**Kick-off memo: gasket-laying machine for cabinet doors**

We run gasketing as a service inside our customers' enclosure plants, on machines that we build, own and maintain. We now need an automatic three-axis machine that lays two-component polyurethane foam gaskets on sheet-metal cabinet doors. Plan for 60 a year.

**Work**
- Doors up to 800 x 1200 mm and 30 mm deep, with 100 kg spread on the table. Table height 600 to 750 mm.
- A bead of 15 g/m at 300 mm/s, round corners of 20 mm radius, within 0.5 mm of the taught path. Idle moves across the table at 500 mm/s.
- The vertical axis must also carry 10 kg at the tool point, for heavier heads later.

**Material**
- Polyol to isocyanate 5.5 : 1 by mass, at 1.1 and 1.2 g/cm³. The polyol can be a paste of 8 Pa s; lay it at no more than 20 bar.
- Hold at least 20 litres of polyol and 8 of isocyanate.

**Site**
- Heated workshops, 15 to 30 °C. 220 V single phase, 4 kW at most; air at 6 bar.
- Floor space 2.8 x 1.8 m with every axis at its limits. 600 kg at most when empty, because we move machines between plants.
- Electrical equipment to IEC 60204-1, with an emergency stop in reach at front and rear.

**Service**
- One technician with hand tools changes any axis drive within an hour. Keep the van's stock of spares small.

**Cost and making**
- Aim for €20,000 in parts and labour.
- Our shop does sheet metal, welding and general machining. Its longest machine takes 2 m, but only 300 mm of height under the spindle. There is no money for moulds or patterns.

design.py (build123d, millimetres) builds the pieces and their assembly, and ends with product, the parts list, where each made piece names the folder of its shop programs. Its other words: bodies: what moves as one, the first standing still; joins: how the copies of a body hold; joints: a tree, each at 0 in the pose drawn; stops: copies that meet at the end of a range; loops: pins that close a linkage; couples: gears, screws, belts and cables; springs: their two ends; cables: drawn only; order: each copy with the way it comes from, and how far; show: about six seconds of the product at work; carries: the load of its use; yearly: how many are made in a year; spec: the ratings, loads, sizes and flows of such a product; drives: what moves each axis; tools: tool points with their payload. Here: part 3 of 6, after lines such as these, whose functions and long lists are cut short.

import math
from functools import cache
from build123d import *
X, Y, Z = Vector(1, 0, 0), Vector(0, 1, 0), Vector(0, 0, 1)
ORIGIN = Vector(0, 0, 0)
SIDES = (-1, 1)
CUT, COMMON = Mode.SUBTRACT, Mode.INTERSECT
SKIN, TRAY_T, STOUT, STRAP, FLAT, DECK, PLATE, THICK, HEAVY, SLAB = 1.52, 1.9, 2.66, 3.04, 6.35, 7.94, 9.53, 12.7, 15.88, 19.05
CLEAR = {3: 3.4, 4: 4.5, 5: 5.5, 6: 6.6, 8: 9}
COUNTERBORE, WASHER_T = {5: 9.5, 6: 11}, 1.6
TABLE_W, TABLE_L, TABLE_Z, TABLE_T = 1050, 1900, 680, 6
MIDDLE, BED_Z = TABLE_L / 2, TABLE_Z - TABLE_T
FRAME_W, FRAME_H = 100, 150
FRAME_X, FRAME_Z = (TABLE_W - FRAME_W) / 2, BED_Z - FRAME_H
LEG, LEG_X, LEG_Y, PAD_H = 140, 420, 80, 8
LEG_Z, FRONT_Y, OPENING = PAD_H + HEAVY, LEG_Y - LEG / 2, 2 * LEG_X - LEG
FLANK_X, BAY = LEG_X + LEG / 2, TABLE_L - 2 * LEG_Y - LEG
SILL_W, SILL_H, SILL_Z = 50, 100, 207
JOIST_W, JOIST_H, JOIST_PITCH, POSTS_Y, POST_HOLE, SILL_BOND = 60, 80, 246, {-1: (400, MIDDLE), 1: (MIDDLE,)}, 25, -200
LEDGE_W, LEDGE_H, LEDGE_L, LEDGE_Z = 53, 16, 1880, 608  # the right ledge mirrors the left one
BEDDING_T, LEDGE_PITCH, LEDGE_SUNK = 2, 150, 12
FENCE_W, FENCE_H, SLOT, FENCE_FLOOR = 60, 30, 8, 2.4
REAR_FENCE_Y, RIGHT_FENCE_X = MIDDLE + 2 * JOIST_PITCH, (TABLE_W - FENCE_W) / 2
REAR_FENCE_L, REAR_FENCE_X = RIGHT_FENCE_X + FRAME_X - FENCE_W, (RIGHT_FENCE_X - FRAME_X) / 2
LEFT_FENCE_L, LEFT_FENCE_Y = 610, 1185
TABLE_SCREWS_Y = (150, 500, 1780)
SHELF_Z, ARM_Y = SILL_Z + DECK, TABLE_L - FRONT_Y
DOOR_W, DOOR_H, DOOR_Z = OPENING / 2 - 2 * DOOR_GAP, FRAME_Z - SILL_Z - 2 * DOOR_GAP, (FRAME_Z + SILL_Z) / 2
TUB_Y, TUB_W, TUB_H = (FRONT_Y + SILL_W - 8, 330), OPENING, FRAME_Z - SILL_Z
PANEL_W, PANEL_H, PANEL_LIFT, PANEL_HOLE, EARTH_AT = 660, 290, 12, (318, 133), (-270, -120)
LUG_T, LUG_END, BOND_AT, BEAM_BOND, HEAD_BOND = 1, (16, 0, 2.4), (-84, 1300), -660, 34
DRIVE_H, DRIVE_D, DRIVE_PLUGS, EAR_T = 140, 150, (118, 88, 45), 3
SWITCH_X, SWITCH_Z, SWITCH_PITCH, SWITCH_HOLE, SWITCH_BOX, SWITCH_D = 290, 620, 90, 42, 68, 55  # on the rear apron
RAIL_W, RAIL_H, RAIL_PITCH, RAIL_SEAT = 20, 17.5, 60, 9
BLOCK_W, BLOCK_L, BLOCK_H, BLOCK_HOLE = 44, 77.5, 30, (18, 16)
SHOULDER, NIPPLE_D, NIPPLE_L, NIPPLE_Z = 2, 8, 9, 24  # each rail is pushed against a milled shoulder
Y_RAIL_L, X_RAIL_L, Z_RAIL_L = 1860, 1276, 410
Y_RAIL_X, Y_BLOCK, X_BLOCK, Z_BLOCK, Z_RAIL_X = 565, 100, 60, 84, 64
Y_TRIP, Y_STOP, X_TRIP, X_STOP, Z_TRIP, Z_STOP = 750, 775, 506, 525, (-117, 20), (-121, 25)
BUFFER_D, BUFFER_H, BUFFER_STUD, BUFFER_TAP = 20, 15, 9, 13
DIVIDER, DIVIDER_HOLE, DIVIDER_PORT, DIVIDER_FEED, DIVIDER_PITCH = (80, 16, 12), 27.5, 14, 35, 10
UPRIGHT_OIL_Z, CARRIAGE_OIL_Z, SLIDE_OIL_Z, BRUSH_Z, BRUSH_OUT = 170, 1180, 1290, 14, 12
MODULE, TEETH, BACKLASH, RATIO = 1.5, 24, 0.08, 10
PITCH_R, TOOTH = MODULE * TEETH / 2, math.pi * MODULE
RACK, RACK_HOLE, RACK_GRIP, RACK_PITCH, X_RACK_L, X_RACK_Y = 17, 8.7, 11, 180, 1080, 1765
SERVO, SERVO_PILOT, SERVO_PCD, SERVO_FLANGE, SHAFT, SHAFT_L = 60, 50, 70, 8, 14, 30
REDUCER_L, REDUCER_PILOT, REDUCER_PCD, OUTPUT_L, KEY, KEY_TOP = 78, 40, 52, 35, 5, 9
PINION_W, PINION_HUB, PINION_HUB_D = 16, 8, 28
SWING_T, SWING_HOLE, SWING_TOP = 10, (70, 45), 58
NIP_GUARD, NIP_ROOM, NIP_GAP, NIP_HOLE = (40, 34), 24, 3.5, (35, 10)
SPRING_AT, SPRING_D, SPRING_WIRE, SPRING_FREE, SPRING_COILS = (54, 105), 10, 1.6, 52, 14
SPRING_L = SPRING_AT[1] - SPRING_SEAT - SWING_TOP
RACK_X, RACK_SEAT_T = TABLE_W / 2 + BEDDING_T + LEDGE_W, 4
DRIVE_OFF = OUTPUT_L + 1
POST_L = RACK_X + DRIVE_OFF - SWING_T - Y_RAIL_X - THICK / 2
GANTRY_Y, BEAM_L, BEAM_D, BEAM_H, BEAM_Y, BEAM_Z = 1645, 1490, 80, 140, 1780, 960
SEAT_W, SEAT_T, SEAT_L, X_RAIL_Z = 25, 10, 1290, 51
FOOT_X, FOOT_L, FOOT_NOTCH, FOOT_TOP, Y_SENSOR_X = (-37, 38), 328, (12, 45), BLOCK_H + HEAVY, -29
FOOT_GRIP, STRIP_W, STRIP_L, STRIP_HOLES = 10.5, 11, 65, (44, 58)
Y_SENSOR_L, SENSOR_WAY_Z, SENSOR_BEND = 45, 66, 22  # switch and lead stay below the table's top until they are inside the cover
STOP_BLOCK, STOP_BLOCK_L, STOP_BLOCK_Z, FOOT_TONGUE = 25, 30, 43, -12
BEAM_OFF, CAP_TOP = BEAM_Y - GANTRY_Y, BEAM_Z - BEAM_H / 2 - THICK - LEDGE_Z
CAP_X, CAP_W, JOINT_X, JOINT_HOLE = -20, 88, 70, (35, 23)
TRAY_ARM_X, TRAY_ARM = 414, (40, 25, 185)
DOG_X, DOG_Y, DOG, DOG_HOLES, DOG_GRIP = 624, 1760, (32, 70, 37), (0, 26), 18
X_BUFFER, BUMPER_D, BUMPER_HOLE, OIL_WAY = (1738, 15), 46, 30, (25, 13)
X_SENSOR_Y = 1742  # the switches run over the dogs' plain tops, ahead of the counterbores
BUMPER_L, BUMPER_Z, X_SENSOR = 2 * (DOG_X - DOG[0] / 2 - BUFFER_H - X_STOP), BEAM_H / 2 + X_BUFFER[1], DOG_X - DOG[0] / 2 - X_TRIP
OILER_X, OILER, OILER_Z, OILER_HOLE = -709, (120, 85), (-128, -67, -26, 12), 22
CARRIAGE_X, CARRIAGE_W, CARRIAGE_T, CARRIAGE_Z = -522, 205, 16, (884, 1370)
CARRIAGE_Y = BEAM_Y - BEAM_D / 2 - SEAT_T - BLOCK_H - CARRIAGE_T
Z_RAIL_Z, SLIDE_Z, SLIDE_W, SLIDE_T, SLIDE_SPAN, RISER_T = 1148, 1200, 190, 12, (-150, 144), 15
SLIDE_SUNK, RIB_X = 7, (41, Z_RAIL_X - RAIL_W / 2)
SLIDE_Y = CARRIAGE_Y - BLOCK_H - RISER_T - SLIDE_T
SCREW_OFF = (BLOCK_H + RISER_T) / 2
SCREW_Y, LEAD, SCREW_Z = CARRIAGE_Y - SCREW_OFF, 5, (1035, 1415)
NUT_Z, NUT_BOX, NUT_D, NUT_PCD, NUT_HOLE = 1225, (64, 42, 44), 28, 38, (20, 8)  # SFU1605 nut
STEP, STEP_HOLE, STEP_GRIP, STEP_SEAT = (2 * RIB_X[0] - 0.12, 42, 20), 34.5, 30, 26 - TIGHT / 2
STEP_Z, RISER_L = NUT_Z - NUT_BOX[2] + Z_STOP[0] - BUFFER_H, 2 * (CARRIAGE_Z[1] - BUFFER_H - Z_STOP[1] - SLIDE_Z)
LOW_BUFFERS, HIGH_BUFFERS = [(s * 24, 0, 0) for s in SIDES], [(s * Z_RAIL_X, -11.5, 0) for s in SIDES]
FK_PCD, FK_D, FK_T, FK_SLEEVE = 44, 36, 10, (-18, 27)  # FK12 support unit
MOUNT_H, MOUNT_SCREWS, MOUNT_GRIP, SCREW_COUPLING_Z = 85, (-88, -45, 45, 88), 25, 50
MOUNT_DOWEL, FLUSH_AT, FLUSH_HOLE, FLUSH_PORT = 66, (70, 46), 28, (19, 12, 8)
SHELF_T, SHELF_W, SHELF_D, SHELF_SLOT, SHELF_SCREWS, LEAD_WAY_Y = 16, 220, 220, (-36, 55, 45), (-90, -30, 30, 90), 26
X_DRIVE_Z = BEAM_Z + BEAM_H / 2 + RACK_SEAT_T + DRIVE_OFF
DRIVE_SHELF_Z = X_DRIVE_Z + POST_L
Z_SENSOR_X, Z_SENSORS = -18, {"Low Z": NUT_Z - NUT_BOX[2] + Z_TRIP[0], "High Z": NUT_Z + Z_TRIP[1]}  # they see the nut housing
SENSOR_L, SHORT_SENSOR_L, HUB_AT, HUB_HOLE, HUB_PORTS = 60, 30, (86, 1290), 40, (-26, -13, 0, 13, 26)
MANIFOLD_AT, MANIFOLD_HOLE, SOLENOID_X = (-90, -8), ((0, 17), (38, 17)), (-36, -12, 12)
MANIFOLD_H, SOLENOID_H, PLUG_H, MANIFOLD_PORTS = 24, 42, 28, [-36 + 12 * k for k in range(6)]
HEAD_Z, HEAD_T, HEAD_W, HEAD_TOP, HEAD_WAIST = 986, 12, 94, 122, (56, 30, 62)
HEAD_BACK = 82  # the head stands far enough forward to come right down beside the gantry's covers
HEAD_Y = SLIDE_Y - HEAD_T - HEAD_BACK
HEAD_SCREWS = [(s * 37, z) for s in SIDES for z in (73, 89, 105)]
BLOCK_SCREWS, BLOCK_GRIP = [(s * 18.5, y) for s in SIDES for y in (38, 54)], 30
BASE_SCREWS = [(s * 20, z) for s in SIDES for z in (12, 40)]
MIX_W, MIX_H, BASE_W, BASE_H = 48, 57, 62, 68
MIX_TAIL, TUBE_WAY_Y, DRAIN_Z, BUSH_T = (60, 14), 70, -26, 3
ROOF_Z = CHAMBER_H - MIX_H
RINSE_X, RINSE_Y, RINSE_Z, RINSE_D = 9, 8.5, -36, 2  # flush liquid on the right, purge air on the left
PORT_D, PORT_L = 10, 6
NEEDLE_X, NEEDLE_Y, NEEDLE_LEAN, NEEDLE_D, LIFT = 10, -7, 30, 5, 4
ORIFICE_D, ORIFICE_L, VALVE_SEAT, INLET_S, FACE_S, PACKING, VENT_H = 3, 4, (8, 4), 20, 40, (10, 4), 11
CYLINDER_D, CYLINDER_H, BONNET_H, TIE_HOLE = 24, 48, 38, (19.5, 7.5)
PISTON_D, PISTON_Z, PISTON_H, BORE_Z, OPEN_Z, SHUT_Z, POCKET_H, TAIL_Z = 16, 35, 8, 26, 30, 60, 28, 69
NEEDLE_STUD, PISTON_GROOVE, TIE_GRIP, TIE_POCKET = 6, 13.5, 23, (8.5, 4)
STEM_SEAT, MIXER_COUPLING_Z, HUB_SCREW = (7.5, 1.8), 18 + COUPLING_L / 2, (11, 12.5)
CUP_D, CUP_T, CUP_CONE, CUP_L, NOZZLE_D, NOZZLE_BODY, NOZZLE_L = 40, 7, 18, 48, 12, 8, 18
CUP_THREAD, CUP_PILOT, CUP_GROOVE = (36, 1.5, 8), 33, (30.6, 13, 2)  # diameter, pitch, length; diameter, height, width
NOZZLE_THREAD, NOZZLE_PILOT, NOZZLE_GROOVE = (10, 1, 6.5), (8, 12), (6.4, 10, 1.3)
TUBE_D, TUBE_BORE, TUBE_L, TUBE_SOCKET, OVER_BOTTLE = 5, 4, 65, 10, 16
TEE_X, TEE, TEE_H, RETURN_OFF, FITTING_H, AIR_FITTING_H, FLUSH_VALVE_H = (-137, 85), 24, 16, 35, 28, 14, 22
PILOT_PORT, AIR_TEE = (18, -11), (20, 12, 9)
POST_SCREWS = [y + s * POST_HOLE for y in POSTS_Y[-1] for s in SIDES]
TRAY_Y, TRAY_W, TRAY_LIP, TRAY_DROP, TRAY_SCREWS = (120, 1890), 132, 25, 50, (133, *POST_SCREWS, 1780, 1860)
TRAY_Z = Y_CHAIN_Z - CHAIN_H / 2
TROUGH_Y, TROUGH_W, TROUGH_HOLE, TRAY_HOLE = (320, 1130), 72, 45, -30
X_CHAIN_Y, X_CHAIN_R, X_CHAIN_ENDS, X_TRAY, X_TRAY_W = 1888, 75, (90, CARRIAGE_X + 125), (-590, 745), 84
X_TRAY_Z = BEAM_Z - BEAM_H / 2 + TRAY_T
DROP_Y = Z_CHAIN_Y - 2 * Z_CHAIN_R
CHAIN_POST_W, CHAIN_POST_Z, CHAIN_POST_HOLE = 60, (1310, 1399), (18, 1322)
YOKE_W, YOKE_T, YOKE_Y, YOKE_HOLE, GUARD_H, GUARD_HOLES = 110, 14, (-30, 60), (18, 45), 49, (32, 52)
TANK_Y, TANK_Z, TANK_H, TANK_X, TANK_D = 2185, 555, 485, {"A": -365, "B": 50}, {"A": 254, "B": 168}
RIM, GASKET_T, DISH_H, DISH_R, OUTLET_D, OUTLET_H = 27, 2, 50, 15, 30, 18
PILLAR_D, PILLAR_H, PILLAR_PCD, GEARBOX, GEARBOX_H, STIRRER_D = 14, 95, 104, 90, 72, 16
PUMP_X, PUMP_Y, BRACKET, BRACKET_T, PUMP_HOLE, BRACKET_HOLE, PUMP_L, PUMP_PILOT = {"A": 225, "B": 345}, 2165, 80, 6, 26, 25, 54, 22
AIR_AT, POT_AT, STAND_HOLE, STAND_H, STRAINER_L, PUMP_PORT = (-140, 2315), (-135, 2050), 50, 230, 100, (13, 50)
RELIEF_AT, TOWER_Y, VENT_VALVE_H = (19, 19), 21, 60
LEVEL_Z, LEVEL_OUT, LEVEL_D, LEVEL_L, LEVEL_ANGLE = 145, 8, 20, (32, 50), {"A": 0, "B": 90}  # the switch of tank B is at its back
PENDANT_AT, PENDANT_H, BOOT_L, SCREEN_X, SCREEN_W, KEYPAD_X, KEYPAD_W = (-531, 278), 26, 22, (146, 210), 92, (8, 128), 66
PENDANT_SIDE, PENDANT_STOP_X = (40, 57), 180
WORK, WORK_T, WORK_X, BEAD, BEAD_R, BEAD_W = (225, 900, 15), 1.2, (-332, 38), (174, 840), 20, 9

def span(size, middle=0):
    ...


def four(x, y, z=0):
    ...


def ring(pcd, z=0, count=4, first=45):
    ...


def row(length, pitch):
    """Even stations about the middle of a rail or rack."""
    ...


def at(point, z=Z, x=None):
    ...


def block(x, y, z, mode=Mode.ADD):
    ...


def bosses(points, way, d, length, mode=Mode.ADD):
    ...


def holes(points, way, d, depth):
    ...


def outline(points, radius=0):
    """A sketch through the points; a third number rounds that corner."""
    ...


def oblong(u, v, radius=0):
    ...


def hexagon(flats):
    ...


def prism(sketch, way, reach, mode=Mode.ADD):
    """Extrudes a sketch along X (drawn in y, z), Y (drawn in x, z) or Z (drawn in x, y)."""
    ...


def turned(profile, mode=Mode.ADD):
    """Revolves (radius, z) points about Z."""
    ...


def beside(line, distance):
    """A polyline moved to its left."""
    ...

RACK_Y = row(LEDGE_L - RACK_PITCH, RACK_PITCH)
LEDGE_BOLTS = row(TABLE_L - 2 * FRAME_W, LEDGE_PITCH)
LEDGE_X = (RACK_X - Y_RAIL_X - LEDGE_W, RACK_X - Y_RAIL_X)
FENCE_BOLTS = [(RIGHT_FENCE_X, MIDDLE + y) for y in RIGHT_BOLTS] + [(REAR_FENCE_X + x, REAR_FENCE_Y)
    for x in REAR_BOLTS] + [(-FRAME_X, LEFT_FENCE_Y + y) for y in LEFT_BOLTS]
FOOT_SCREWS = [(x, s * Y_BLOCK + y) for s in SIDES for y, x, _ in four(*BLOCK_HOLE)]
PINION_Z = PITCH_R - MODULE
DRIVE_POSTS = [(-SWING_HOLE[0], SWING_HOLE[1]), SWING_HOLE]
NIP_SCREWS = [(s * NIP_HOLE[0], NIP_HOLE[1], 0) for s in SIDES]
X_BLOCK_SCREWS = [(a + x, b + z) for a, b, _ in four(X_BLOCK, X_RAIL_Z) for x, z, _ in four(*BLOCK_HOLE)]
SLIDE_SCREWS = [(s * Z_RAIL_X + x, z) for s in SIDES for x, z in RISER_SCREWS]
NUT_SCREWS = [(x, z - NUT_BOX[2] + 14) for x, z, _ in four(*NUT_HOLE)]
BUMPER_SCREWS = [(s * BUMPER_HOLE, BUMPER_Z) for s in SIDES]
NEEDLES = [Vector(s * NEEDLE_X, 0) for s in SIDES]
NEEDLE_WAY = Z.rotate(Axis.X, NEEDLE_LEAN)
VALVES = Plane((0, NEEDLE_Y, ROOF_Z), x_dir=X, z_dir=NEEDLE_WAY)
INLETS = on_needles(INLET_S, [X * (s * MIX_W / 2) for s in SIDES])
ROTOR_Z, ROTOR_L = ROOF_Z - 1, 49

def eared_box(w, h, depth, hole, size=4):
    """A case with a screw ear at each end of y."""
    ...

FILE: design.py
def make_reset_button():
    with BuildPart() as piece:
        turned([(0, 0), (14.5, 0), (14.5, 11), (12, 11), (12, 9), (0, 9)])
    return piece.part


def make_isolator_knob():
    with BuildPart() as piece:
        bosses([ORIGIN], Z, 46, 8)
        prism(oblong(span(12), span(42), 4), Z, (0, 26))
    return piece.part


# ---------------------------------------------------------------- other bought units

def make_pendant():
    with BuildPart() as piece:
        narrow, wide = PENDANT_SIDE
        half = [(0, narrow, 12), (125, narrow, 20), (145, wide, 12), (215, wide, 10), (222, 38, 4), (250, 30, 10)]
        prism(outline(half + [(x, -y, r) for x, y, r in half[::-1]]), Z, (0, PENDANT_H))
        fillet(piece.edges().group_by(Axis.Z)[-1], 3)
        prism(oblong((220, 242), span(46), 6), Z, (0, PENDANT_H), CUT)
        block(SCREEN_X, span(SCREEN_W + 10), (PENDANT_H - 1, PENDANT_H), CUT)
        block(KEYPAD_X, span(KEYPAD_W), (PENDANT_H - 1, PENDANT_H), CUT)
    return piece.part


def make_pendant_stop():
    with BuildPart() as piece:
        turned([(0, 0), (5, 0), (5, 3), (8, 3), (8, 8, 3), (0, 8)])
    return piece.part


def make_pendant_grip():
    """The ribbed rubber along one side of the handle."""
    with BuildPart() as piece:
        prism(oblong((14, 115), span(PENDANT_H - 8), 3), Y, (-PENDANT_SIDE[0] - 1, -PENDANT_SIDE[0]))
        with Locations(*((x + 62, -PENDANT_SIDE[0] - 1.5, 0) for x in row(100, 10))):
            Box(5, 1, PENDANT_H - 10)
    return piece.part


def make_pendant_bezel():
    with BuildPart() as piece:
        block(SCREEN_X, span(SCREEN_W + 10), (-1, 1))
        block((SCREEN_X[0] + 4, SCREEN_X[1] - 4), span(SCREEN_W), (-1, 1), CUT)
    return piece.part


def make_pendant_screen():
    with BuildPart() as piece:
        block((SCREEN_X[0] + 4, SCREEN_X[1] - 4), span(SCREEN_W), (-1, 0.5))
    return piece.part


def make_pendant_keypad():
    with BuildPart() as piece:
        block(KEYPAD_X, span(KEYPAD_W), (-1, 0.3))
        with Locations((sum(KEYPAD_X) / 2, 0, 0.5)), GridLocations(13, 12.5, 9, 5):
            Box(10, 9.5, 2)
    return piece.part


def make_pendant_boot():
    with BuildPart() as piece:
        turned([(0, 0), (9, 0), (9, 10), (5, BOOT_L), (0, BOOT_L)])
    return piece.part


def oiler_section(z, inset=0):
    prism(oblong(span(OILER[0] - 2 * inset), (inset - OILER[1], 0), 8), Z, z)


def make_oiler_lid():
    with BuildPart() as piece:
        oiler_section(OILER_Z[2:])
        fillet(piece.edges().group_by(Axis.Z)[-1], 4)
        block(span(64), (-10, 30), (0, EAR_T))
        holes([(s * OILER_HOLE, DOG_Y - BEAM_Y + BEAM_D / 2) for s in SIDES], Z, CLEAR[5], EAR_T)
        bosses([(-22, -42, OILER_Z[3])], Z, 30, 8)
    return piece.part


def make_oiler_body():
    with BuildPart() as piece:
        oiler_section(OILER_Z[1:3], 1)
    return piece.part


def make_oiler_tank():
    with BuildPart() as piece:
        oiler_section(OILER_Z[:2], 2)
        prism(oblong(span(OILER[0] - 10), (5 - OILER[1], -3), 5), Z, (OILER_Z[0] + 3, OILER_Z[1]), CUT)
    return piece.part


def make_oil_distributor():
    """The main line runs in and on at the top; each outlet below has a metering valve, or a plug."""
    with BuildPart() as piece:
        length, high, thick = DIVIDER
        block(span(length), span(high), (0, thick))
        bosses([(k * DIVIDER_PITCH, 0, thick / 2) for k in range(-2, 3)], -Y, 8, DIVIDER_PORT)
        bosses([(s * DIVIDER_FEED, 0, thick / 2) for s in SIDES], Y, 8, DIVIDER_PORT)
        holes([(s * DIVIDER_HOLE, 0) for s in SIDES], Z, CLEAR[4], thick)
    return piece.part


def make_oil_brush():
    """It wipes oil onto a pinion; the bristles end at the teeth's tips."""
    with BuildPart() as piece:
        tips, stud = PITCH_R + MODULE + 0.1 - NIP_GUARD[0], NIP_ROOM - NIP_GUARD[0]
        turned([(0, tips), (2.2, tips), (2.2, stud), (3, stud), (3, BRUSH_OUT), (0, BRUSH_OUT)])
        prism(hexagon(8), Z, (0, 5))
    return piece.part


def make_flush_solenoid():
    with BuildPart() as piece:
        out, pitch, z = FLUSH_PORT
        eared_box(22, 44, 2 * z, FLUSH_HOLE)
        bosses([(0, s * pitch, z) for s in SIDES], X, 10, out)
        prism(oblong(span(20), span(30), 3), Z, (0, 24))
        prism(hexagon(8), Z, (0, 26))
    return piece.part


def make_manifold():
    with BuildPart() as piece:
        block((-50, 44), span(46), (0, MANIFOLD_H))
        holes(MANIFOLD_HOLE, Z, CLEAR[4], MANIFOLD_H)
        bosses([(x, 23, MANIFOLD_H / 2) for x in MANIFOLD_PORTS], Y, 10, 6)
    return piece.part


def make_solenoid():
    with BuildPart() as piece:
        prism(oblong(span(23), (-22, 10), 2), Z, (0, SOLENOID_H))
    return piece.part


def make_solenoid_plug():
    with BuildPart() as piece:
        prism(oblong(span(21), (-20, 8), 3), Z, (0, PLUG_H - 6))
        bosses([ORIGIN], Z, 11, PLUG_H)
    return piece.part


def inlet_pipe(length, bulge=()):
    with BuildPart() as piece:
        r = PORT_D / 2
        turned([(2.5, -PORT_L), (r, -PORT_L), (r, 0), (r + 1, 0), *bulge, (r + 1, length), (r, length), (r, length + PORT_L), (2.5, length + PORT_L)])
        for z in (0, length - 7):
            prism(hexagon(14), Z, (z, z + 7))
        holes([ORIGIN], Z, 5, length)
    return piece.part


def make_check_valve():
    return inlet_pipe(-TEE_X[0] - (MIX_W + TEE) / 2, [(6, 36), (10, 42), (10, 80), (6, 86)])


def make_nipple():
    return inlet_pipe(TEE_X[1] - (MIX_W + TEE) / 2)


def make_tee():
    with BuildPart() as piece:
        prism(oblong(span(18), (-9, TEE_H), 4), X, span(TEE))
        holes([X * -TEE], X, 5, 2 * TEE)
        holes([ORIGIN], Z, 5, TEE_H)
        for mouth in (X * TEE / 2, X * -TEE / 2, Z * TEE_H):
            holes([mouth], -mouth.normalized(), PORT_D, PORT_L + 1)
    return piece.part


def make_return_valve():
    """The air that opens the needle shuts it, through either port of the actuator below."""
    with BuildPart() as piece:
        reach, (out, low) = RETURN_OFF - TEE / 2, PILOT_PORT
        turned([(0, low - 5), (11, low - 5), (11, low + 5), (9.5, low + 5), (9.5, TEE_H), (0, TEE_H)])
        bosses([(0, -out, low)], Y, 8, 2 * out)
        bosses([ORIGIN], -X, 14, reach)
        bosses([ORIGIN], -X, PORT_D, reach + PORT_L)
        holes([ORIGIN], -X, 5, reach + PORT_L)
        holes([Z * -3], Z, 6, TEE_H + 3)
        holes([Z * TEE_H], -Z, PORT_D, PORT_L + 1)
    return piece.part


def port_stud():
    bosses([ORIGIN], -Z, PORT_D, PORT_L)
    prism(hexagon(14), Z, (0, 7))


def make_hose_fitting(nut=15, bore=5):
    with BuildPart() as piece:
        port_stud()
        turned([(0, 7), (5.5, 7), (5.5, 11), (nut / 2, 11), (nut / 2, FITTING_H - 2), (nut / 2 - 1.5, FITTING_H), (0, FITTING_H)])
        holes([Z * FITTING_H], -Z, bore, FITTING_H + PORT_L)
    return piece.part


def make_air_fitting(height):
    with BuildPart() as piece:
        turned([(1.2, -4), (2.5, -4), (2.5, 0), (4.5, 0), (4.5, height - 2), (3.5, height), (1.2, height)])
    return piece.part


def make_air_tee():
    with BuildPart() as piece:
        height, branch, z = AIR_TEE
        add(make_air_fitting(height))
        bosses([(0, 2, z)], Y, 8, branch - 2)
        holes([Z * z], Y, 2, branch)
    return piece.part


def dial(x, z):
    bosses([(x, 11, z)], -Y, 46, 22)
    holes([(x, -11, z)], Y, 39, 3)
    block(span(1.5, x), (-9, -7), (z - 4, z + 16))


def make_gauge():
    with BuildPart() as piece:
        port_stud()
        prism(oblong((-6, 41), span(12), 5), Z, (5, 17))
        dial(35, 37)
    return piece.part


def make_tank_regulator():
    with BuildPart() as piece:
        port_stud()
        dial(0, 28)
    return piece.part


def make_relief_valve():
    with BuildPart() as piece:
        port_stud()
        turned([(0, 7), (6.5, 7), (6.5, 32), (2, 34), (2, 40), (5, 40), (5, 44), (0, 44)])
    return piece.part


def make_vent_valve():
    """A quarter turn shuts a tank's air off and lets its pressure down; the gauge is on the tank's side."""
    with BuildPart() as piece:
        port_stud()
        prism(oblong(span(22), span(22), 3), Z, (7, VENT_VALVE_H - 10))
        bosses([Z * 7], Z, 12, VENT_VALVE_H - 7)
        bosses([Z * 38], Y, 23, 22)
        holes([(0, 22, 38)], -Y, 19, 2)
        bosses([Z * 17], Y, 8, 16)
        block(span(26), (16, 20), span(8, 17))
    return piece.part


def make_level_switch():
    with BuildPart() as piece:
        bosses([ORIGIN], -Z, 16, 12)
        bosses([ORIGIN], -Z, 10, OUTLET_H + 12)  # sensing tip
        prism(hexagon(22), Z, (0, 8))
        bosses([ORIGIN], Z, LEVEL_D, LEVEL_L[0])
        bosses([ORIGIN], Z, 10, LEVEL_L[1])
    return piece.part


def make_strainer():
    with BuildPart() as piece:
        bosses([ORIGIN], Z, 16, 12)
        prism(hexagon(27), Z, (-STRAINER_L, 0))
        bosses([Z * -55], (X - Z).normalized(), 20, 45)
        bosses([Z * -22], -Y, 10, 22)
        block(span(12), (-24, -21), (-80, -14))
        holes([Z * 12], -Z, 8, STRAINER_L + 12)
    return piece.part


def make_pump():
    with BuildPart() as piece:
        prism(oblong(span(66), span(66), 12), Z, (0, PUMP_L))
        bosses([ORIGIN], -Z, PUMP_PILOT - 0.05, 4)
        holes(ring(2 * PUMP_HOLE, 0, 4, 0), Z, CLEAR[6], PUMP_L)
        bosses([(s * PUMP_PORT[0], 30, PUMP_L / 2) for s in SIDES], Y, 16, PUMP_PORT[1] - 30)
        holes([Z * PUMP_L, (*RELIEF_AT, PUMP_L)], -Z, PORT_D, PORT_L + 1)
        holes([Z * -4], Z, 12.1, 30)
        holes([Z * 21.95], Z, 24.1, 12.1)
    return piece.part


def make_pump_shaft():
    with BuildPart() as piece:
        turned([(0, -38), (6, -38), (6, 22), (12, 22), (12, 34), (0, 34)])
    return piece.part


def make_pressure_sensor():
    with BuildPart() as piece:
        port_stud()
        turned([(0, 7), (11, 7), (11, SENSOR_L - 14), (6, SENSOR_L - 12), (6, SENSOR_L), (0, SENSOR_L)])
    return piece.part


def make_gearmotor():
    with BuildPart() as piece:
        prism(oblong(span(GEARBOX), span(GEARBOX), 8), Z, (0, GEARBOX_H))
        shield = [(41, 152), (42.5, 152), (42.5, 159), (40, 159), (40, 162), (44.5, 162)]
        turned([(0, GEARBOX_H), (44, GEARBOX_H), (44, GEARBOX_H + 8), (41, GEARBOX_H + 8), *shield, (44.5, 215, 6), (0, 215)])
        bosses([(GEARBOX / 2, 0, GEARBOX_H / 2)], X, 26, 3)
        holes([(GEARBOX / 2 + 3, 0, GEARBOX_H / 2)], -X, 14, 2)
        bosses([ORIGIN], -Z, 36, 4)
        block(span(36), (30, 62), (100, 145))
        holes(ring(PILLAR_PCD), Z, CLEAR[6], GEARBOX_H)
        holes(ring(50, 215, 8), -Z, 12, 2)
        holes([Z * -4], Z, SHAFT + 0.1, 30)
        holes([Z * 19.95], Z, 50.1, 15.1)
    return piece.part


def make_gearmotor_shaft():
    with BuildPart() as piece:
        turned([(0, -SHAFT_L), (SHAFT / 2, -SHAFT_L), (SHAFT / 2, 20), (25, 20), (25, 35), (0, 35)])
    return piece.part


def make_air_unit():
    with BuildPart() as piece:
        eared_box(50, 84, 30, STAND_HOLE, 5)
        bosses([(0, s * TOWER_Y, 30) for s in SIDES], Z, 40, STAND_H - 30)
        holes([(0, s * TOWER_Y, STAND_H) for s in SIDES], -Z, PORT_D, PORT_L + 1)
    return piece.part


def make_flush_pot():
    with BuildPart() as piece:
        eared_box(50, 84, 8, STAND_HOLE, 5)
        turned([(0, 8), (41, 8), (41, STAND_H, 12), (0, STAND_H)])
    return piece.part


def make_bottle():
    with BuildPart() as piece:
        wall = [(0, 0), (41, 0), (41, 112), (24, 140)]
        turned([(*p, r) for p, r in zip(wall, (0, 6, 25, 0))] + [(*p, r) for p, r in zip(beside(wall, 1), (0, 5, 24, 0))][::-1])
    return piece.part

def make_drip_tray():
    with BuildPart() as piece:
        prism(oblong(span(166), span(70), 10), Z, (0, 20))
        prism(oblong(span(162), span(66), 8), Z, (2, 20), CUT)
    return piece.part


def make_work_panel():
    with BuildPart() as piece:
        w, length, h = WORK
        prism(oblong(span(w), span(length), 2), Z, (0, h))
        block(span(w - 2 * WORK_T), span(length - 2 * WORK_T), (WORK_T, h), CUT)
        holes([(x, 316) for x in (-14, 50)], Z, 42, h)
        bosses([(0, -386)], Z, 8, 28)
        bosses([(s * 99, y) for s in SIDES for y in (-335, -15, 315)], Z, 6, 9)
    return piece.part


def make_bead():
    with BuildPart() as piece:
        prism(oblong(span(BEAD[0] + BEAD_W), span(BEAD[1] + BEAD_W), BEAD_R + BEAD_W / 2), Z, (0, 4))
        prism(oblong(span(BEAD[0] - BEAD_W), span(BEAD[1] - BEAD_W), BEAD_R - BEAD_W / 2), Z, (0, 4), CUT)
        fillet(piece.edges().group_by(Axis.Z)[-1], 3.5)
    return piece.part


# ---------------------------------------------------------------- where each copy stands, in the order of assembly

# Welds are MAG on mild steel and TIG on stainless. Screws without a lock nut are set in medium threadlocker, plugs and fittings in thread sealant;

PLACES, SPOT, BODIES, JOINS, JOINTS, COUPLES, STOPS, SPRINGS, ORDER = {}, {}, {"bed": []}, [], [], [], [], [], []
WORLD = Location()


def place(piece, body, *spots):
    """Notes copies of a piece on a body, and gives their names."""
    names = []
    for spot in spots:
        PLACES.setdefault(piece, []).append(spot)
        names.append(f"{piece}-{len(PLACES[piece])}")
        SPOT[names[-1]] = spot
    BODIES.setdefault(body, []).extend(names)
    return names


def point(frame, p=ORIGIN):
    return (frame * Pos(Vector(p))).position


def heading(frame, way=Z):
    return point(frame, way) - point(frame)


def put(names, way=Z, travel=120):
    return {"put": list(names), "from": way, "travel": travel}


def group(name, steps, way=Z, travel=300):
    return [{"group": name, "steps": steps}, put(["@" + name], way, travel)]


def join(how, names, *others):
    JOINS.extend([a, b, how] for a in names for other in others for b in other)
    return names


def screws(piece, body, frame, points, out=Z, sunk=0):
    """The step that drives screws at points of a frame, heads toward out."""
    return put(place(piece, body, *(frame * at(p, out) for p in points)), heading(frame, out), int(piece.split("x")[-1]) + 4 + sunk)


def lifted(points, z):
    return [(*tuple(p)[:2], z) for p in points]


def on_washers(piece, body, frame, points, out=Z):
    washers = place("Washer M8", body, *(frame * at(p, out) for p in points))
    return [put(washers, heading(frame, out), 10), screws(piece, body, frame, [Vector(p) + out * WASHER_T for p in points], out)]


LUGS = {}


def earth_stud(name, body, frame):
    """The steps for a toothed washer, a ring lug and their screw."""
    out, LUGS[name] = heading(frame), (body, frame * Pos(0, 0, LUG_T))
    return [put(place("Lock washer", body, frame), out, 15), put(place("Earth lug", *LUGS[name]), out, 15),
        screws("Button screw M5x10", body, frame, [Z * 2 * LUG_T])]


def spindle(name, on, frame):
    JOINTS.append({"name": name, "type": "hinge", "on": on, "moves": name, "at": point(frame), "axis": heading(frame)})


def guide(piece, length, frame, on, moves, stations):
    """A rail along x of the frame, and its two blocks with their oil nipples toward each other."""
    rail = place(piece, on, frame)
    blocks = place("Guide block", moves, *(frame * Location(X * x, (0, 0, 90 + 90 * s)) for s, x in zip(SIDES, stations)))
    ORDER.extend([put(rail, heading(frame), 40), screws("Screw M5x16", on, frame, [(x, 0, RAIL_SEAT) for x in row(length, RAIL_PITCH)])])
    ORDER.extend(put([b], heading(frame, X), length / 2 - x + 60) for b, x in zip(blocks, stations))


def buffers(body, frames):
    """Screws in buffers that stand along the travel, and gives their names."""
    names = place("Buffer", body, *frames)
    ORDER.extend(put([name], heading(SPOT[name]), BUFFER_STUD + 3) for name in names)
    return names


DIVIDERS = {}


def oil_distributor(name, body, frame):
    DIVIDERS[name] = body, frame
    return [put(place("Oil distributor", body, frame), heading(frame), 20),
        screws("Screw M4x20", body, frame, [(s * DIVIDER_HOLE, 0, DIVIDER[2]) for s in SIDES])]


def slide(name, on, moves, where, way, ends, **more):
    JOINTS.append({"name": name, "type": "slide", "on": on, "moves": moves, "at": where, "axis": way, "range": [end for end, _ in ends], **more})
    STOPS.extend({"joint": name, "at": end, "between": pair} for end, pair in ends)


def servo(kind, on, turns, frame):
    """The steps that mount a servo, and its stator and rotor."""
    pair = place(kind, on, frame) + place(kind + " rotor", turns, frame)
    return [put(pair, heading(frame, -Z), 50), screws("Screw M5x16", on, frame, ring(SERVO_PCD, -SERVO_FLANGE), -Z)], pair


MOTORS, BRUSHES = {}, {}


def geared_servo(name, on, frame, wall, screw, turn):
    """A reducer on a wall, with its servo; the output is the body and joint of that name."""
    rotor = name + " rotor"
    case, output, pinion = place("Reducer", on, frame), place("Reducer output", name, frame * Rot(0, 0, turn[0])), place("Reducer input",
        rotor, frame)
    steps, MOTORS[name] = servo("Servo", on, rotor, frame * Location(Z * -REDUCER_L, (0, 0, turn[1])))
    join("clamp", pinion, MOTORS[name][1:])
    spindle(name, on, frame)
    spindle(rotor, on, frame)
    COUPLES.append({"follows": rotor, "drive": name, "ratio": RATIO, "between": pinion + output, "unit": True})
    return [put(case + output + pinion, heading(frame, -Z), 50), screws(screw, on, frame, ring(REDUCER_PCD, wall)), *steps], output


def rack_drive(name, on, frame, rack, side, sockets):
    """The steps for posts, swing plate, geared servo, pinion, guard and spring; side is 1 where the posts stand on the pinion's side."""
    phase = math.degrees((point(rack) - point(frame)).dot(heading(frame, X)) / PITCH_R) % (360 / TEETH)
    plate = place("Swing plate", on, frame)
    steps, _ = geared_servo(name, on, frame, SWING_T, "Screw M5x20", (phase, sockets))
    gear = frame * Location(Z * (OUTPUT_L - PINION_W), (0, 0, phase))
    seat = frame * at((SPRING_AT[0], SWING_TOP, SWING_T / 2), Y)
    pin = join("press", place("Dowel 6x40", on, seat * Pos(0, 0, -12)), plate)
    spring = place("Mesh spring", on, seat)
    SPRINGS.append({"copy": spring[0], "from": [on, point(seat)], "to": [on, point(seat, Z * SPRING_L)]})
    steps = [put(plate), put(pin, heading(seat)), *steps, put(place("Pinion", name, gear), heading(frame)),
        screws("Set screw M4x5", name, gear, [(KEY_TOP + 5, 0, -PINION_HUB / 2)], X), put(spring, heading(seat))]
    steps += [put(place("Pinion guard", on, frame * Pos(0, 0, SWING_T)), heading(frame)), screws("Screw M4x16", on, frame, NIP_SCREWS, -Z)]
    BRUSHES[name] = on, frame * at((-NIP_GUARD[0], 0, SWING_T + BRUSH_Z), -X)
    steps.append(put(place("Oil brush", *BRUSHES[name]), heading(frame, -X), 25))
    root = SWING_T / 2 + side * (SWING_T / 2 + POST_L)
    back = root + side * (THICK if side > 0 else SHELF_T)
    *posts, abutment = [frame * at((*p, root), Z * -side, X * -side) for p in (*DRIVE_POSTS, SPRING_AT)]
    away = heading(frame, Z * -side)
    return [
        put(place("Drive post", on, *posts), away), screws("Button screw M8x25", on, frame, lifted(DRIVE_POSTS, back), Z * side),
        *group(name + " drive", steps, away, 260), *on_washers("Screw M8x20", on, frame, lifted(DRIVE_POSTS, SWING_T * (1 - side) / 2), Z * -side),
        put(place("Spring post", on, abutment), heading(seat), 15), screws("Button screw M8x25", on, frame, [(*SPRING_AT, back)], Z * side),
    ]


# Bed weldment
corners = [Vector(x, MIDDLE + y) for x, y, _ in four(LEG_X, MIDDLE - LEG_Y)]
legs = [place(name, "bed", Pos(p + Z * LEG_Z)) for name, p in zip(("Left leg", "Rear leg", "Right leg", "Rear leg"), corners)]
ORDER.append(put([join("weld", place("Leg plate", "bed", Pos(p + Z * PAD_H)), leg)[0] for p, leg in zip(corners, legs)]))
ORDER.append(put(sum(legs, [])))
sills, aprons, side_beams = [], [], []
Y_ENDS = {(s, e): at((s * (TABLE_W + STOP_BLOCK) / 2, MIDDLE + e * (MIDDLE - STOP_BLOCK_L), LEDGE_Z + STOP_BLOCK_Z), Y * -e) for s in SIDES for e in SIDES}
for s, pair in zip(SIDES, (legs[::2], legs[1::2])):
    sills += join("weld", place("Sill", "bed", Pos(0, MIDDLE + s * (MIDDLE - FRONT_Y - SILL_W / 2), SILL_Z - SILL_H / 2)), *pair)
    frame = Location((0, MIDDLE + s * (MIDDLE - FRAME_W / 2), BED_Z - FRAME_H / 2), (0, 0, 90 + 90 * s))
    aprons += join("weld", place("Apron", "bed", frame), *pair)
    ORDER += [put(sills[-1:], Y * s), put(aprons[-1:])]
    for e in SIDES:
        cap = join("weld", place("Apron cap", "bed", Pos(point(frame) + X * (e * (TABLE_W - STRAP) / 2))), aprons[-1:])
        ORDER += [put(cap, X * e), put(join("weld", place("Stop block", "bed", Y_ENDS[e, s]), cap), X * e)]
tub = join("weld", place("Cabinet tub", "bed", Pos(0, 0, SILL_Z)), legs[0], legs[2])
cabinet_back = join("weld", place("Cabinet back", "bed", Pos(0, TUB_Y[1], SILL_Z)), tub)
standoffs = join("press", place("Panel standoff", "bed", *(at((x, TUB_Y[1], DOOR_Z + z), -Y) for x, z, _ in four(*PANEL_HOLE))), cabinet_back)
ORDER += [put(tub, Y, 300), put(cabinet_back, Y, 300)]
LEDGE = {s: Location((s * Y_RAIL_X, MIDDLE, LEDGE_Z), (0, 0, 90 - 90 * s)) for s in SIDES}
HAND = {-1: "Left", 1: "Right"}
for s, pair in zip(SIDES, (legs[:2], legs[2:])):
    stretcher = join("weld", place("Stretcher", "bed", Pos(s * (FLANK_X - SILL_W / 2), MIDDLE, SILL_Z - SILL_H / 2)), *pair)
    side_beams += join("weld", place(HAND[s] + " side beam", "bed", Pos(s * FRAME_X, MIDDLE, BED_Z - FRAME_H / 2)), aprons, *pair)
    post = join("weld", place("Bed post", "bed", *(Pos(s * (FLANK_X - SILL_W / 2), y, SILL_Z) for y in POSTS_Y[s])), stretcher, side_beams[-1:])
    ORDER += [put(stretcher, X * s), put(post), put(side_beams[-1:], Z, 200)]
joists = [Pos(0, MIDDLE + k * JOIST_PITCH, BED_Z - JOIST_H / 2) for k in range(-2, 3)]
ORDER.append(put(join("weld", place("Joist", "bed", *joists[:-1]) + place("Fence joist", "bed", joists[-1]), side_beams)))
SWITCHES = at((SWITCH_X, TABLE_L + FLAT, SWITCH_Z), Y, -X)
ORDER.append(put(join("weld", place("Switch plate", "bed", SWITCHES), aprons[1:]), Y))
arms = [join("weld", place("Shelf arm", "bed", Pos(s * LEG_X, ARM_Y, SILL_Z - SILL_H / 2)), leg)[0] for s, leg in zip(SIDES, legs[1::2])]
ORDER += [put(arms, Y), put(join("weld", place("Tank shelf", "bed", Pos(0, TANK_Y, SILL_Z)), arms)), put(standoffs, Y, 30)]
ORDER[:] = group("bed", [*ORDER, put(place("Levelling foot", "bed", *(Pos(p) for p in corners)), -Z)])
ORDER += [put(place("Side tray", "bed", Pos(-FLANK_X, MIDDLE, TRAY_Z)), -X),
    screws("Button screw M5x10", "bed", WORLD, [(-FLANK_X - STOUT, y, TRAY_Z + TRAY_HOLE) for y in TRAY_SCREWS], -X)]
ORDER += [put(place("Trough", "bed", Pos(SILL_W - FLANK_X, MIDDLE, TRAY_Z)), Y, 300),
    screws("Button screw M5x10", "bed", WORLD, [(SILL_W - FLANK_X + TRAY_T, y, TRAY_Z + TROUGH_HOLE) for y in POST_SCREWS], X, LEG)]

# Y axis
Y_RACK = {s: at((s * RACK_X, MIDDLE, LEDGE_Z - MODULE), X * s, Y * s) for s in SIDES}
SIDE = {s: Pos(s * Y_RAIL_X, GANTRY_Y, LEDGE_Z) for s in SIDES}
BEAM_JOINT = {s: SIDE[s] * Location((s * JOINT_X, BEAM_OFF, CAP_TOP), (0, 0, 90 - 90 * s)) for s in SIDES}
SENSORS = {}


def sensor(name, body, frame, nut, piece="Sensor", length=SENSOR_L):
    SENSORS[name] = frame * Pos(0, 0, length)
    return [put(place(piece, body, frame), heading(frame), nut + 2),
        put(place("Sensor nut", body, frame * Pos(0, 0, nut)), heading(frame), length - nut + 2)]


for s in SIDES:
    ledge = place("Ledge", "bed", LEDGE[s])
    ORDER += [put(ledge, X * s),
        screws("Screw M6x50", "bed", LEDGE[s], [(LEDGE_X[1] - LEDGE_SUNK, y, -LEDGE_H / 2) for y in LEDGE_BOLTS], X, LEDGE_SUNK),
        put(join("glue", place("Bedding", "bed", LEDGE[s]), ledge, [HAND[s] + " side beam-1"])) | {"in_place": "poured"}]
    guide("Y rail", Y_RAIL_L, at((s * Y_RAIL_X, MIDDLE, LEDGE_Z), Z, Y), "bed", "gantry", span(2 * Y_BLOCK, GANTRY_Y - MIDDLE))
    ORDER += [put(place("Y rack", "bed", Y_RACK[s]), X * s), screws("Screw M5x20", "bed", Y_RACK[s], [(x, -RACK_HOLE, RACK_GRIP) for x in RACK_Y])]
    for e in SIDES:
        strip = LEDGE[s] * at((Y_SENSOR_X, e * Y_TRIP, SHOULDER), Z, Y * e)
        ORDER += [put(place("Switch strip", "bed", strip), Z, 20), screws("Screw M4x10", "bed", strip, [(x, 0, STRAP) for x in STRIP_HOLES])]
    y_buffers = buffers("bed", [Y_ENDS[s, e] for e in SIDES])
    sole = SIDE[s] * Location(Z * BLOCK_H, (0, 0, 90 - 90 * s))
    foot = place("Gantry foot", "gantry", sole)
    upright = join("weld", place("Upright", "gantry", SIDE[s]), foot)
    cap = join("weld", place("Upright cap", "gantry", BEAM_JOINT[s]), upright)
    gusset = join("weld", place("Gusset", "gantry", BEAM_JOINT[s] * Pos(THICK / 2 - JOINT_X, 0, -THICK)), upright, cap)
    ORDER += [*group(HAND[s] + " upright", [put(foot), put(upright), put(cap), put(gusset, X * s)]),
        screws("Screw M5x16", "gantry", sole, lifted(FOOT_SCREWS, FOOT_GRIP), sunk=HEAVY)]
    ORDER += sensor(HAND[s] + " Y", "gantry", sole * Pos(Y_SENSOR_X, 0, 6 - BLOCK_H), FOOT_TOP - 6, "Y sensor", Y_SENSOR_L)
    ORDER += oil_distributor(HAND[s], "gantry", SIDE[s] * at((s * THICK / 2, 0, UPRIGHT_OIL_Z), X * s, Y * s))
slide("Y", "bed", "gantry", (0, GANTRY_Y, LEDGE_Z), Y, [(MIDDLE + e * Y_STOP - GANTRY_Y, foot + [b]) for e, b in zip(SIDES, y_buffers)],
    after={"Z": OVER_BOTTLE})

BEAM = Pos(0, BEAM_Y, BEAM_Z)
BEAM_TOP = BEAM_Z + BEAM_H / 2
X_RAILS = [at((0, BEAM_Y - BEAM_D / 2 - SEAT_T, BEAM_Z + s * X_RAIL_Z), -Y) for s in SIDES]
X_RACK = Pos(0, X_RACK_Y, BEAM_TOP + RACK_SEAT_T)
beam = place("Beam", "gantry", BEAM)
pads = join("weld", place("Beam pad", "gantry", *BEAM_JOINT.values()), beam)
tray_arms = join("weld", place("Tray arm", "gantry", *(Pos(s * TRAY_ARM_X, X_CHAIN_Y, BEAM_Z - (BEAM_H + TRAY_ARM[1]) / 2) for s in SIDES)), beam)
ORDER += group("beam", [
    put(beam), *(put(join("weld", place("Beam cap", "gantry", BEAM * Pos(s * (BEAM_L - STRAP) / 2, 0, 0)), beam), X * s) for s in SIDES),
        put(pads + tray_arms, -Z),
    put(join("weld", place("Rail seat", "gantry", *X_RAILS), beam), -Y), put(join("weld", place("Rack seat", "gantry", X_RACK), beam)),
        put(join("weld", place("Beam tray", "gantry", Pos(0, X_CHAIN_Y, X_TRAY_Z)), tray_arms)),
])
for s, pad in zip(SIDES, pads):
    ORDER += on_washers("Screw M8x25", "gantry", BEAM_JOINT[s], four(*JOINT_HOLE, -THICK), -Z)
    ORDER.append(put(join("press", place("Dowel 6x24", "gantry", *(BEAM_JOINT[s] * Pos(0, e * JOINT_HOLE[1], -THICK) for e in SIDES)), [pad]),
        -Z, 30))
    ORDER += rack_drive(HAND[s] + " pinion", "gantry", at((s * (RACK_X + DRIVE_OFF), GANTRY_Y, LEDGE_Z + PINION_Z), X * -s, Y * -s), Y_RACK[s], 1, 90)
ORDER += earth_stud("beam", "gantry", BEAM * at((BEAM_BOND, BEAM_D / 2, 0), Y, -Z))

# X axis
for frame in X_RAILS:
    guide("X rail", X_RAIL_L, frame, "gantry", "carriage", span(2 * X_BLOCK, CARRIAGE_X))
ORDER += [put(place("X rack", "gantry", X_RACK)), screws("Screw M5x20", "gantry", X_RACK, [(x, -RACK_HOLE, RACK_GRIP)
    for x in row(X_RACK_L, RACK_PITCH)])]
ORDER += [put(place("Switch dog", "gantry", *(Pos(s * DOG_X, DOG_Y, BEAM_TOP) for s in SIDES))),
    screws("Screw M6x25", "gantry", WORLD, [(s * DOG_X, DOG_Y + y, BEAM_TOP + DOG_GRIP) for s in SIDES for y in DOG_HOLES], sunk=DOG_GRIP)]
x_buffers = buffers("gantry", [at((s * (DOG_X - DOG[0] / 2), X_BUFFER[0], BEAM_TOP + X_BUFFER[1]), X * -s) for s in SIDES])
CARRIAGE = at((CARRIAGE_X, CARRIAGE_Y, BEAM_Z), -Y)
CARRIAGE_BACK = Pos(CARRIAGE_X, CARRIAGE_Y + CARRIAGE_T, 0)
carriage_plate, bumper = place("Carriage plate", "carriage", CARRIAGE), place("Bumper bar", "carriage", CARRIAGE_BACK * Pos(0, 0, BEAM_Z + BUMPER_Z))
steps = [put(carriage_plate), put(bumper, Y), screws("Screw M6x25", "carriage", CARRIAGE, lifted(BUMPER_SCREWS, -7)),
    put(join("press", place("Dowel 6x24", "carriage", *(CARRIAGE_BACK * Pos(s * MOUNT_DOWEL, -CARRIAGE_T / 2, CARRIAGE_Z[1] - 12) for s in SIDES)),
        carriage_plate)), *oil_distributor("carriage", "carriage", CARRIAGE_BACK * at(Z * CARRIAGE_OIL_Z, Y, -X))]
for name, z in Z_SENSORS.items():
    steps += sensor(name, "carriage", at((CARRIAGE_X + Z_SENSOR_X, CARRIAGE_Y - 2, z), Y), CARRIAGE_T + 2, "Short sensor", SHORT_SENSOR_L)
ORDER += [*group("carriage", steps, -Y), screws("Screw M5x16", "carriage", CARRIAGE, lifted(X_BLOCK_SCREWS, FOOT_GRIP - CARRIAGE_T))]
slide("X", "gantry", "carriage", point(CARRIAGE_BACK, Z * BEAM_Z), X, [(s * X_STOP - CARRIAGE_X, bumper + [b]) for s, b in zip(SIDES, x_buffers)],
    after={"Z": OVER_BOTTLE})  # the head creeps onto its home switch to park over the bottle
ORDER += group("X drive", [
    put(place("Drive shelf", "carriage", Pos(CARRIAGE_X, CARRIAGE_Y + CARRIAGE_T, DRIVE_SHELF_Z))),
    *rack_drive("X pinion", "carriage", at((CARRIAGE_X, X_RACK_Y + PITCH_R, X_DRIVE_Z), -Z, -X), X_RACK, -1, 90),
], Y)
ORDER.append(screws("Screw M6x25", "carriage", CARRIAGE, [(x, DRIVE_SHELF_Z + SHELF_T / 2 - BEAM_Z, -7) for x in SHELF_SCREWS]))
for s in SIDES:
    ORDER += sensor(HAND[s] + " X", "carriage", Pos(CARRIAGE_X + s * X_SENSOR, X_SENSOR_Y, BEAM_TOP + DOG[2] + 1),
        DRIVE_SHELF_Z + SHELF_T - BEAM_TOP - DOG[2] - 1)
for k, (name, joint, way, rack) in enumerate((("Left pinion", "Y", Y, "Y rack-1"), ("Right pinion", "Y", Y, "Y rack-2"),
    ("X pinion", "X", X, "X rack-1")), 1):
    COUPLES.append({"follows": name, "drive": joint, "ratio": math.degrees(way.dot(heading(SPOT[rack], X)) / PITCH_R),
        "between": [f"Pinion-{k}", rack]})

# Z axis
for s in SIDES:
    guide("Z rail", Z_RAIL_L, at((CARRIAGE_X + s * Z_RAIL_X, CARRIAGE_Y, Z_RAIL_Z), -Y, Z), "carriage", "slide", span(2 * Z_BLOCK, SLIDE_Z - Z_RAIL_Z))
MOUNT, NUT, SCREW_FOOT, SCREW = (Pos(CARRIAGE_X, SCREW_Y, z) for z in (CARRIAGE_Z[1], NUT_Z, STEP_Z, SCREW_Z[0]))


def bearing(size, on, turns, frame, housing, shaft):
    # Shaft seats are ground k5 and drawn at their nominal size; the ball screw's foot is only a push fit
    return join("press", place(f"Bearing {size} outer", on, frame), housing) + join("press", place(f"Bearing {size} inner", turns, frame), shaft)


screw_foot, ball_screw, ball_nut = place("Screw foot", "carriage", SCREW_FOOT), place("Ball screw", "Z screw", SCREW), place("Ball nut", "slide", NUT)
support = place("Screw support", "carriage", MOUNT) + join("press", place("Support sleeve", "Z screw", MOUNT), ball_screw)  # the unit's own lock nut holds it
ORDER += [put(screw_foot, -Y), screws("Screw M5x40", "carriage", SCREW_FOOT, [(s * STEP_HOLE, SCREW_OFF - STEP_GRIP, -STEP[2] / 2)
    for s in SIDES], -Y)]
ORDER.append(put(bearing(6000, "carriage", "Z screw", SCREW_FOOT * Pos(0, 0, -9), screw_foot, ball_screw)))
ORDER += group("Z screw", [
    put(ball_screw + ball_nut), put(place("Nut housing", "slide", NUT), -Z, 260), screws("Screw M5x20", "slide", NUT, ring(NUT_PCD, 10)),
    put(support), put(place("Motor mount", "carriage", MOUNT)), screws("Screw M4x20", "carriage", MOUNT, ring(FK_PCD, -FK_T), -Z),
], Z, 420)
ORDER.append(screws("Screw M6x40", "carriage", MOUNT, [(x, SCREW_OFF + CARRIAGE_T / 2, MOUNT_GRIP) for x in MOUNT_SCREWS]))
steps, MOTORS["Z"] = servo("Brake servo", "carriage", "Z screw", MOUNT * at(Z * MOUNT_H, -Z, -Y))
ORDER += [put(join("clamp", place("Screw coupling", "Z screw", MOUNT * Pos(0, 0, SCREW_COUPLING_Z)), ball_screw, MOTORS["Z"][1:])), *steps]
spindle("Z screw", "carriage", MOUNT)
COUPLES.append({"follows": "Z screw", "drive": "Z", "ratio": -360 / LEAD, "between": ball_screw + ball_nut, "unit": True})
z_buffers = [buffers("carriage", frames)[0] for frames in ([SCREW_FOOT * Pos(p) for p in LOW_BUFFERS], [MOUNT * at(p, -Z) for p in HIGH_BUFFERS])]
slide("Z", "carriage", "slide", (CARRIAGE_X, SCREW_Y, SLIDE_Z), Z,
    [(end, [piece, b]) for end, piece, b in zip(Z_STOP, ("Nut housing-1", "Riser-1"), z_buffers)], after={"X": -CARRIAGE_X})  # clear of the bottle
HUB = at((CARRIAGE_X + HUB_AT[0], CARRIAGE_Y + CARRIAGE_T, HUB_AT[1]), Y, -X)
MANIFOLD = MOUNT * Pos(*MANIFOLD_AT, MOUNT_H)
ORDER += [put(place("Sensor hub", "carriage", HUB), Y), screws("Screw M4x10", "carriage", HUB, [(0, s * HUB_HOLE, EAR_T) for s in SIDES])]
ORDER += earth_stud("carriage", "carriage", at((CARRIAGE_X + BOND_AT[0], CARRIAGE_Y + CARRIAGE_T, BOND_AT[1]), Y))
ORDER += [put(place("Manifold", "carriage", MANIFOLD)), screws("Screw M4x35", "carriage", MANIFOLD, lifted(MANIFOLD_HOLE, MANIFOLD_H))]
ORDER += [put(place(name, "carriage", *(MANIFOLD * Pos(x, 0, z) for x in SOLENOID_X)))
    for name, z in (("Solenoid", MANIFOLD_H), ("Solenoid plug", MANIFOLD_H + SOLENOID_H))]
FLUSH = MOUNT * at((FLUSH_AT[0], -SERVO / 2 - 2, FLUSH_AT[1]), -Y)
ORDER += [put(place("Flush solenoid", "carriage", FLUSH), -Y), screws("Screw M4x10", "carriage", FLUSH, [(0, s * FLUSH_HOLE, EAR_T) for s in SIDES])]
SLIDE = at((CARRIAGE_X, SLIDE_Y, SLIDE_Z), -Y)
ORDER += [put(place("Riser", "slide", *(SLIDE * Pos(s * Z_RAIL_X, 0, -SLIDE_T - RISER_T) for s in SIDES)), -Y),
    *group("slide", [put(place("Slide", "slide", SLIDE)), *oil_distributor("slide", "slide", at((CARRIAGE_X, SLIDE_Y + SLIDE_T, SLIDE_OIL_Z), Y, -X))], -Y)]
ORDER += [screws("Screw M5x25", "slide", SLIDE, lifted(SLIDE_SCREWS, -SLIDE_SUNK)),
    screws("Screw M5x16", "slide", SLIDE, [(x, z + NUT_Z - SLIDE_Z, -5.5) for x, z in NUT_SCREWS])]
YOKE = Pos(CARRIAGE_X, DROP_Y, CHAIN_POST_Z[1])
ORDER += [put(place("Chain post", "slide", YOKE), -Y),
    screws("Screw M6x40", "slide", SLIDE, [(s * CHAIN_POST_HOLE[0], CHAIN_POST_HOLE[1] - SLIDE_Z, STEP_GRIP) for s in SIDES])]
ORDER += [put(place("Chain yoke", "slide", YOKE)), screws("Screw M5x25", "slide", YOKE, [(s * YOKE_HOLE[0], YOKE_HOLE[1], YOKE_T) for s in SIDES]),
    put(place("Chain guard", "slide", YOKE))]
ORDER += [screws("Button screw M4x10", "slide", YOKE, [(s * (YOKE_W / 2 + SKIN), y, YOKE_T / 2) for y in GUARD_HOLES], X * s) for s in SIDES]

# Mixing head
HEAD = Pos(CARRIAGE_X, HEAD_Y, HEAD_Z)
CUP = HEAD * Pos(0, 0, -MIX_H)
NOZZLE_TIP = point(CUP, Z * (TUBE_SOCKET - CUP_L - NOZZLE_L - TUBE_L))
mixing_block, motor_base, mixer_shaft = place("Mixing block", "slide", HEAD), place("Motor base", "slide", HEAD), place("Mixer shaft", "mixer", HEAD)
ROOF = HEAD * VALVES.location
CYLINDER = ROOF * Pos(0, 0, FACE_S + VENT_H)


def at_needles(piece, frame, z):
    return place(piece, "slide", *(frame * Pos(p + Z * z) for p in NEEDLES))


seats = join("press", at_needles("Valve seat", ROOF, ORIFICE_L), mixing_block)
head = [put(mixing_block), put(seats, NEEDLE_WAY), put(join("press", at_needles("Needle packing", ROOF, FACE_S - PACKING[1]), mixing_block), NEEDLE_WAY)]
head += [put(join("press", place(name, "slide", HEAD * Pos(0, 0, z)), mixing_block), -Z)
    for name, z in (("Mixer seal", ROOF_Z + BUSH_T), ("Throttle bush", ROOF_Z))]
head += [put(place("Vent plate", "slide", ROOF * Pos(0, 0, FACE_S)), NEEDLE_WAY), put(at_needles("Stem seal", CYLINDER, STEM_SEAT[1] / 2), NEEDLE_WAY),
    put(place("Valve cylinder", "slide", CYLINDER), NEEDLE_WAY)]
lift_screws = screws("Screw M5x20", "slide", CYLINDER, lifted(NEEDLES, TAIL_Z + LIFT + 20))
for tank, p, seat, stop in zip("AB", NEEDLES, seats, lift_screws["put"]):
    body, frame = "needle " + tank, CYLINDER * Pos(p)
    needle, piston = place("Needle", body, frame), place("Piston", body, frame * Pos(0, 0, PISTON_Z))
    spring = place("Valve spring", "slide", frame * Pos(0, 0, PISTON_Z + PISTON_H))
    seal = place("Piston seal", body, frame * Pos(0, 0, PISTON_Z + PISTON_H / 2))
    head += [*group(body, [put(part, NEEDLE_WAY) for part in (needle, piston, seal)], NEEDLE_WAY, 120), put(spring, NEEDLE_WAY)]
    slide("valve " + tank, "slide", body, point(frame), NEEDLE_WAY, [(0, needle + [seat]), (LIFT, piston + [stop])])
    SPRINGS.append({"copy": spring[0], "from": [body, point(frame, Z * (PISTON_Z + PISTON_H))],
        "to": ["slide", point(frame, Z * (CYLINDER_H + POCKET_H))]})
head += [put(at_needles("Bonnet seal", CYLINDER, CYLINDER_H + 0.4), NEEDLE_WAY),
    put(place("Valve bonnet", "slide", CYLINDER * Pos(0, 0, CYLINDER_H)), NEEDLE_WAY),
    screws("Screw M4x90", "slide", CYLINDER, four(*TIE_HOLE, CYLINDER_H + TIE_GRIP), sunk=BONNET_H - TIE_GRIP),
    put(at_needles("Seal nut", CYLINDER, CYLINDER_H + BONNET_H), NEEDLE_WAY), lift_screws]
head += [put(mixer_shaft), *(put(bearing(608, "slide", "mixer", HEAD * Pos(0, 0, z), [], mixer_shaft)) for z in (-2, 5)), put(motor_base)]  # the outer rings are shut in
steps, MOTORS["mixer"] = servo("Mixer servo", "slide", "mixer", HEAD * at(Z * BASE_H, -Z, Y))
head += [screws("Screw M5x40", "slide", HEAD, lifted(BLOCK_SCREWS, BLOCK_GRIP), sunk=BASE_H), put(place("Shaft spacer", "mixer", HEAD * Pos(0, 0, 12))),
    put(join("clamp", place("Mixer coupling", "mixer", HEAD * Pos(0, 0, MIXER_COUPLING_Z)), mixer_shaft, MOTORS["mixer"][1:])), *steps]
head += [put(place("Mixer rotor", "mixer", HEAD * Pos(0, 0, ROTOR_Z)), -Z),
    *group("cup", [put(place("Mixing cup", "slide", CUP)), put(place("Cup seal", "slide", CUP * Pos(0, 0, CUP_GROOVE[1])), Z, 10)], -Z, 70)]
nozzle = place("Nozzle", "slide", CUP * Pos(0, 0, -CUP_L))
head += group("nozzle", [put(nozzle), put(join("solder", place("Nozzle tube", "slide", Pos(NOZZLE_TIP)), nozzle), -Z, 20),  # silver-brazed by torch
    put(place("Nozzle seal", "slide", CUP * Pos(0, 0, NOZZLE_GROOVE[1] - CUP_L)), Z, 10)], -Z, 30)
HEAD_PLATE = HEAD * at(Y * (HEAD_BACK + HEAD_T), -Y)
head += [put(place("Head plate", "slide", HEAD_PLATE), Y), screws("Screw M5x16", "slide", HEAD_PLATE, lifted(BASE_SCREWS, 5.5), -Z)]
OPEN_PORTS = [CYLINDER * at((s * MIX_W / 2, 0, OPEN_Z), X * s, Y * s) for s in SIDES]
SHUT_PORTS = [CYLINDER * at((p.X, -CYLINDER_D / 2, SHUT_Z), -Y) for p in NEEDLES]
RINSE_PORTS = [HEAD * at((s * RINSE_X, MIX_W / 2, RINSE_Z), Y) for s in SIDES]
head += [put(place(name, "slide", spot), heading(spot), 20)
    for name, spots in (("Air tee", OPEN_PORTS), ("Air fitting", SHUT_PORTS), ("Flush valve", RINSE_PORTS)) for spot in spots]
head += earth_stud("head", "slide", HEAD * at((-BASE_W / 2, 0, HEAD_BOND), -X, Z))
HOSE_PORTS = {}
for tank, s, x, inlet, pipe in zip("AB", SIDES, TEE_X, INLETS, ("Check valve", "Nipple")):
    tee = HEAD * Location((x, inlet.Y, inlet.Z), (0, 0, 90 - 90 * s))
    HOSE_PORTS[tank] = [tee * Pos(off, 0, TEE_H) for off in (0, RETURN_OFF)]
    head += [put(place(name, "slide", spot), X * s, 20) for name, spot in ((pipe, HEAD * at(inlet, X * s)), ("Tee", tee),
        ("Return valve", tee * Pos(RETURN_OFF, 0, 0)))]
    head += [put(place(name, "slide", spot), Z, 20)
        for name, spot in zip(("Wide fitting" if s < 0 else "Hose fitting B", "Hose fitting " + tank), HOSE_PORTS[tank])]
spindle("mixer", "slide", HEAD * at(ORIGIN, -Z))  # clockwise from above, which tightens the rotor on its thread
ORDER += [*group("head", head, -Y), screws("Screw M5x20", "slide", HEAD_PLATE, lifted(HEAD_SCREWS, HEAD_T))]

# Table and fences
FENCE_Z = TABLE_Z + FENCE_H / 2
table = place("Table", "bed", Pos(0, MIDDLE, TABLE_Z))
ORDER += [put(table, -Y, TABLE_L), screws("Sunk screw M4x12", "bed", WORLD, [(-FRAME_X, y, TABLE_Z) for y in TABLE_SCREWS_Y])]

ORDER += [put(place("Right fence", "bed", Pos(RIGHT_FENCE_X, MIDDLE, FENCE_Z)), -Y, TABLE_L),
    put(place("Left fence", "bed", Pos(-FRAME_X, LEFT_FENCE_Y, FENCE_Z)))]
ORDER += [put(place("Rear fence", "bed", Location((REAR_FENCE_X, REAR_FENCE_Y, FENCE_Z), (0, 0, 90)))),
    screws("Screw M5x14", "bed", WORLD, lifted(FENCE_BOLTS, TABLE_Z + FENCE_FLOOR), sunk=FENCE_H)]

# Pumps and tanks
PUMPS, LIDS, DRAINS, LEVELS = {}, {}, {}, {}
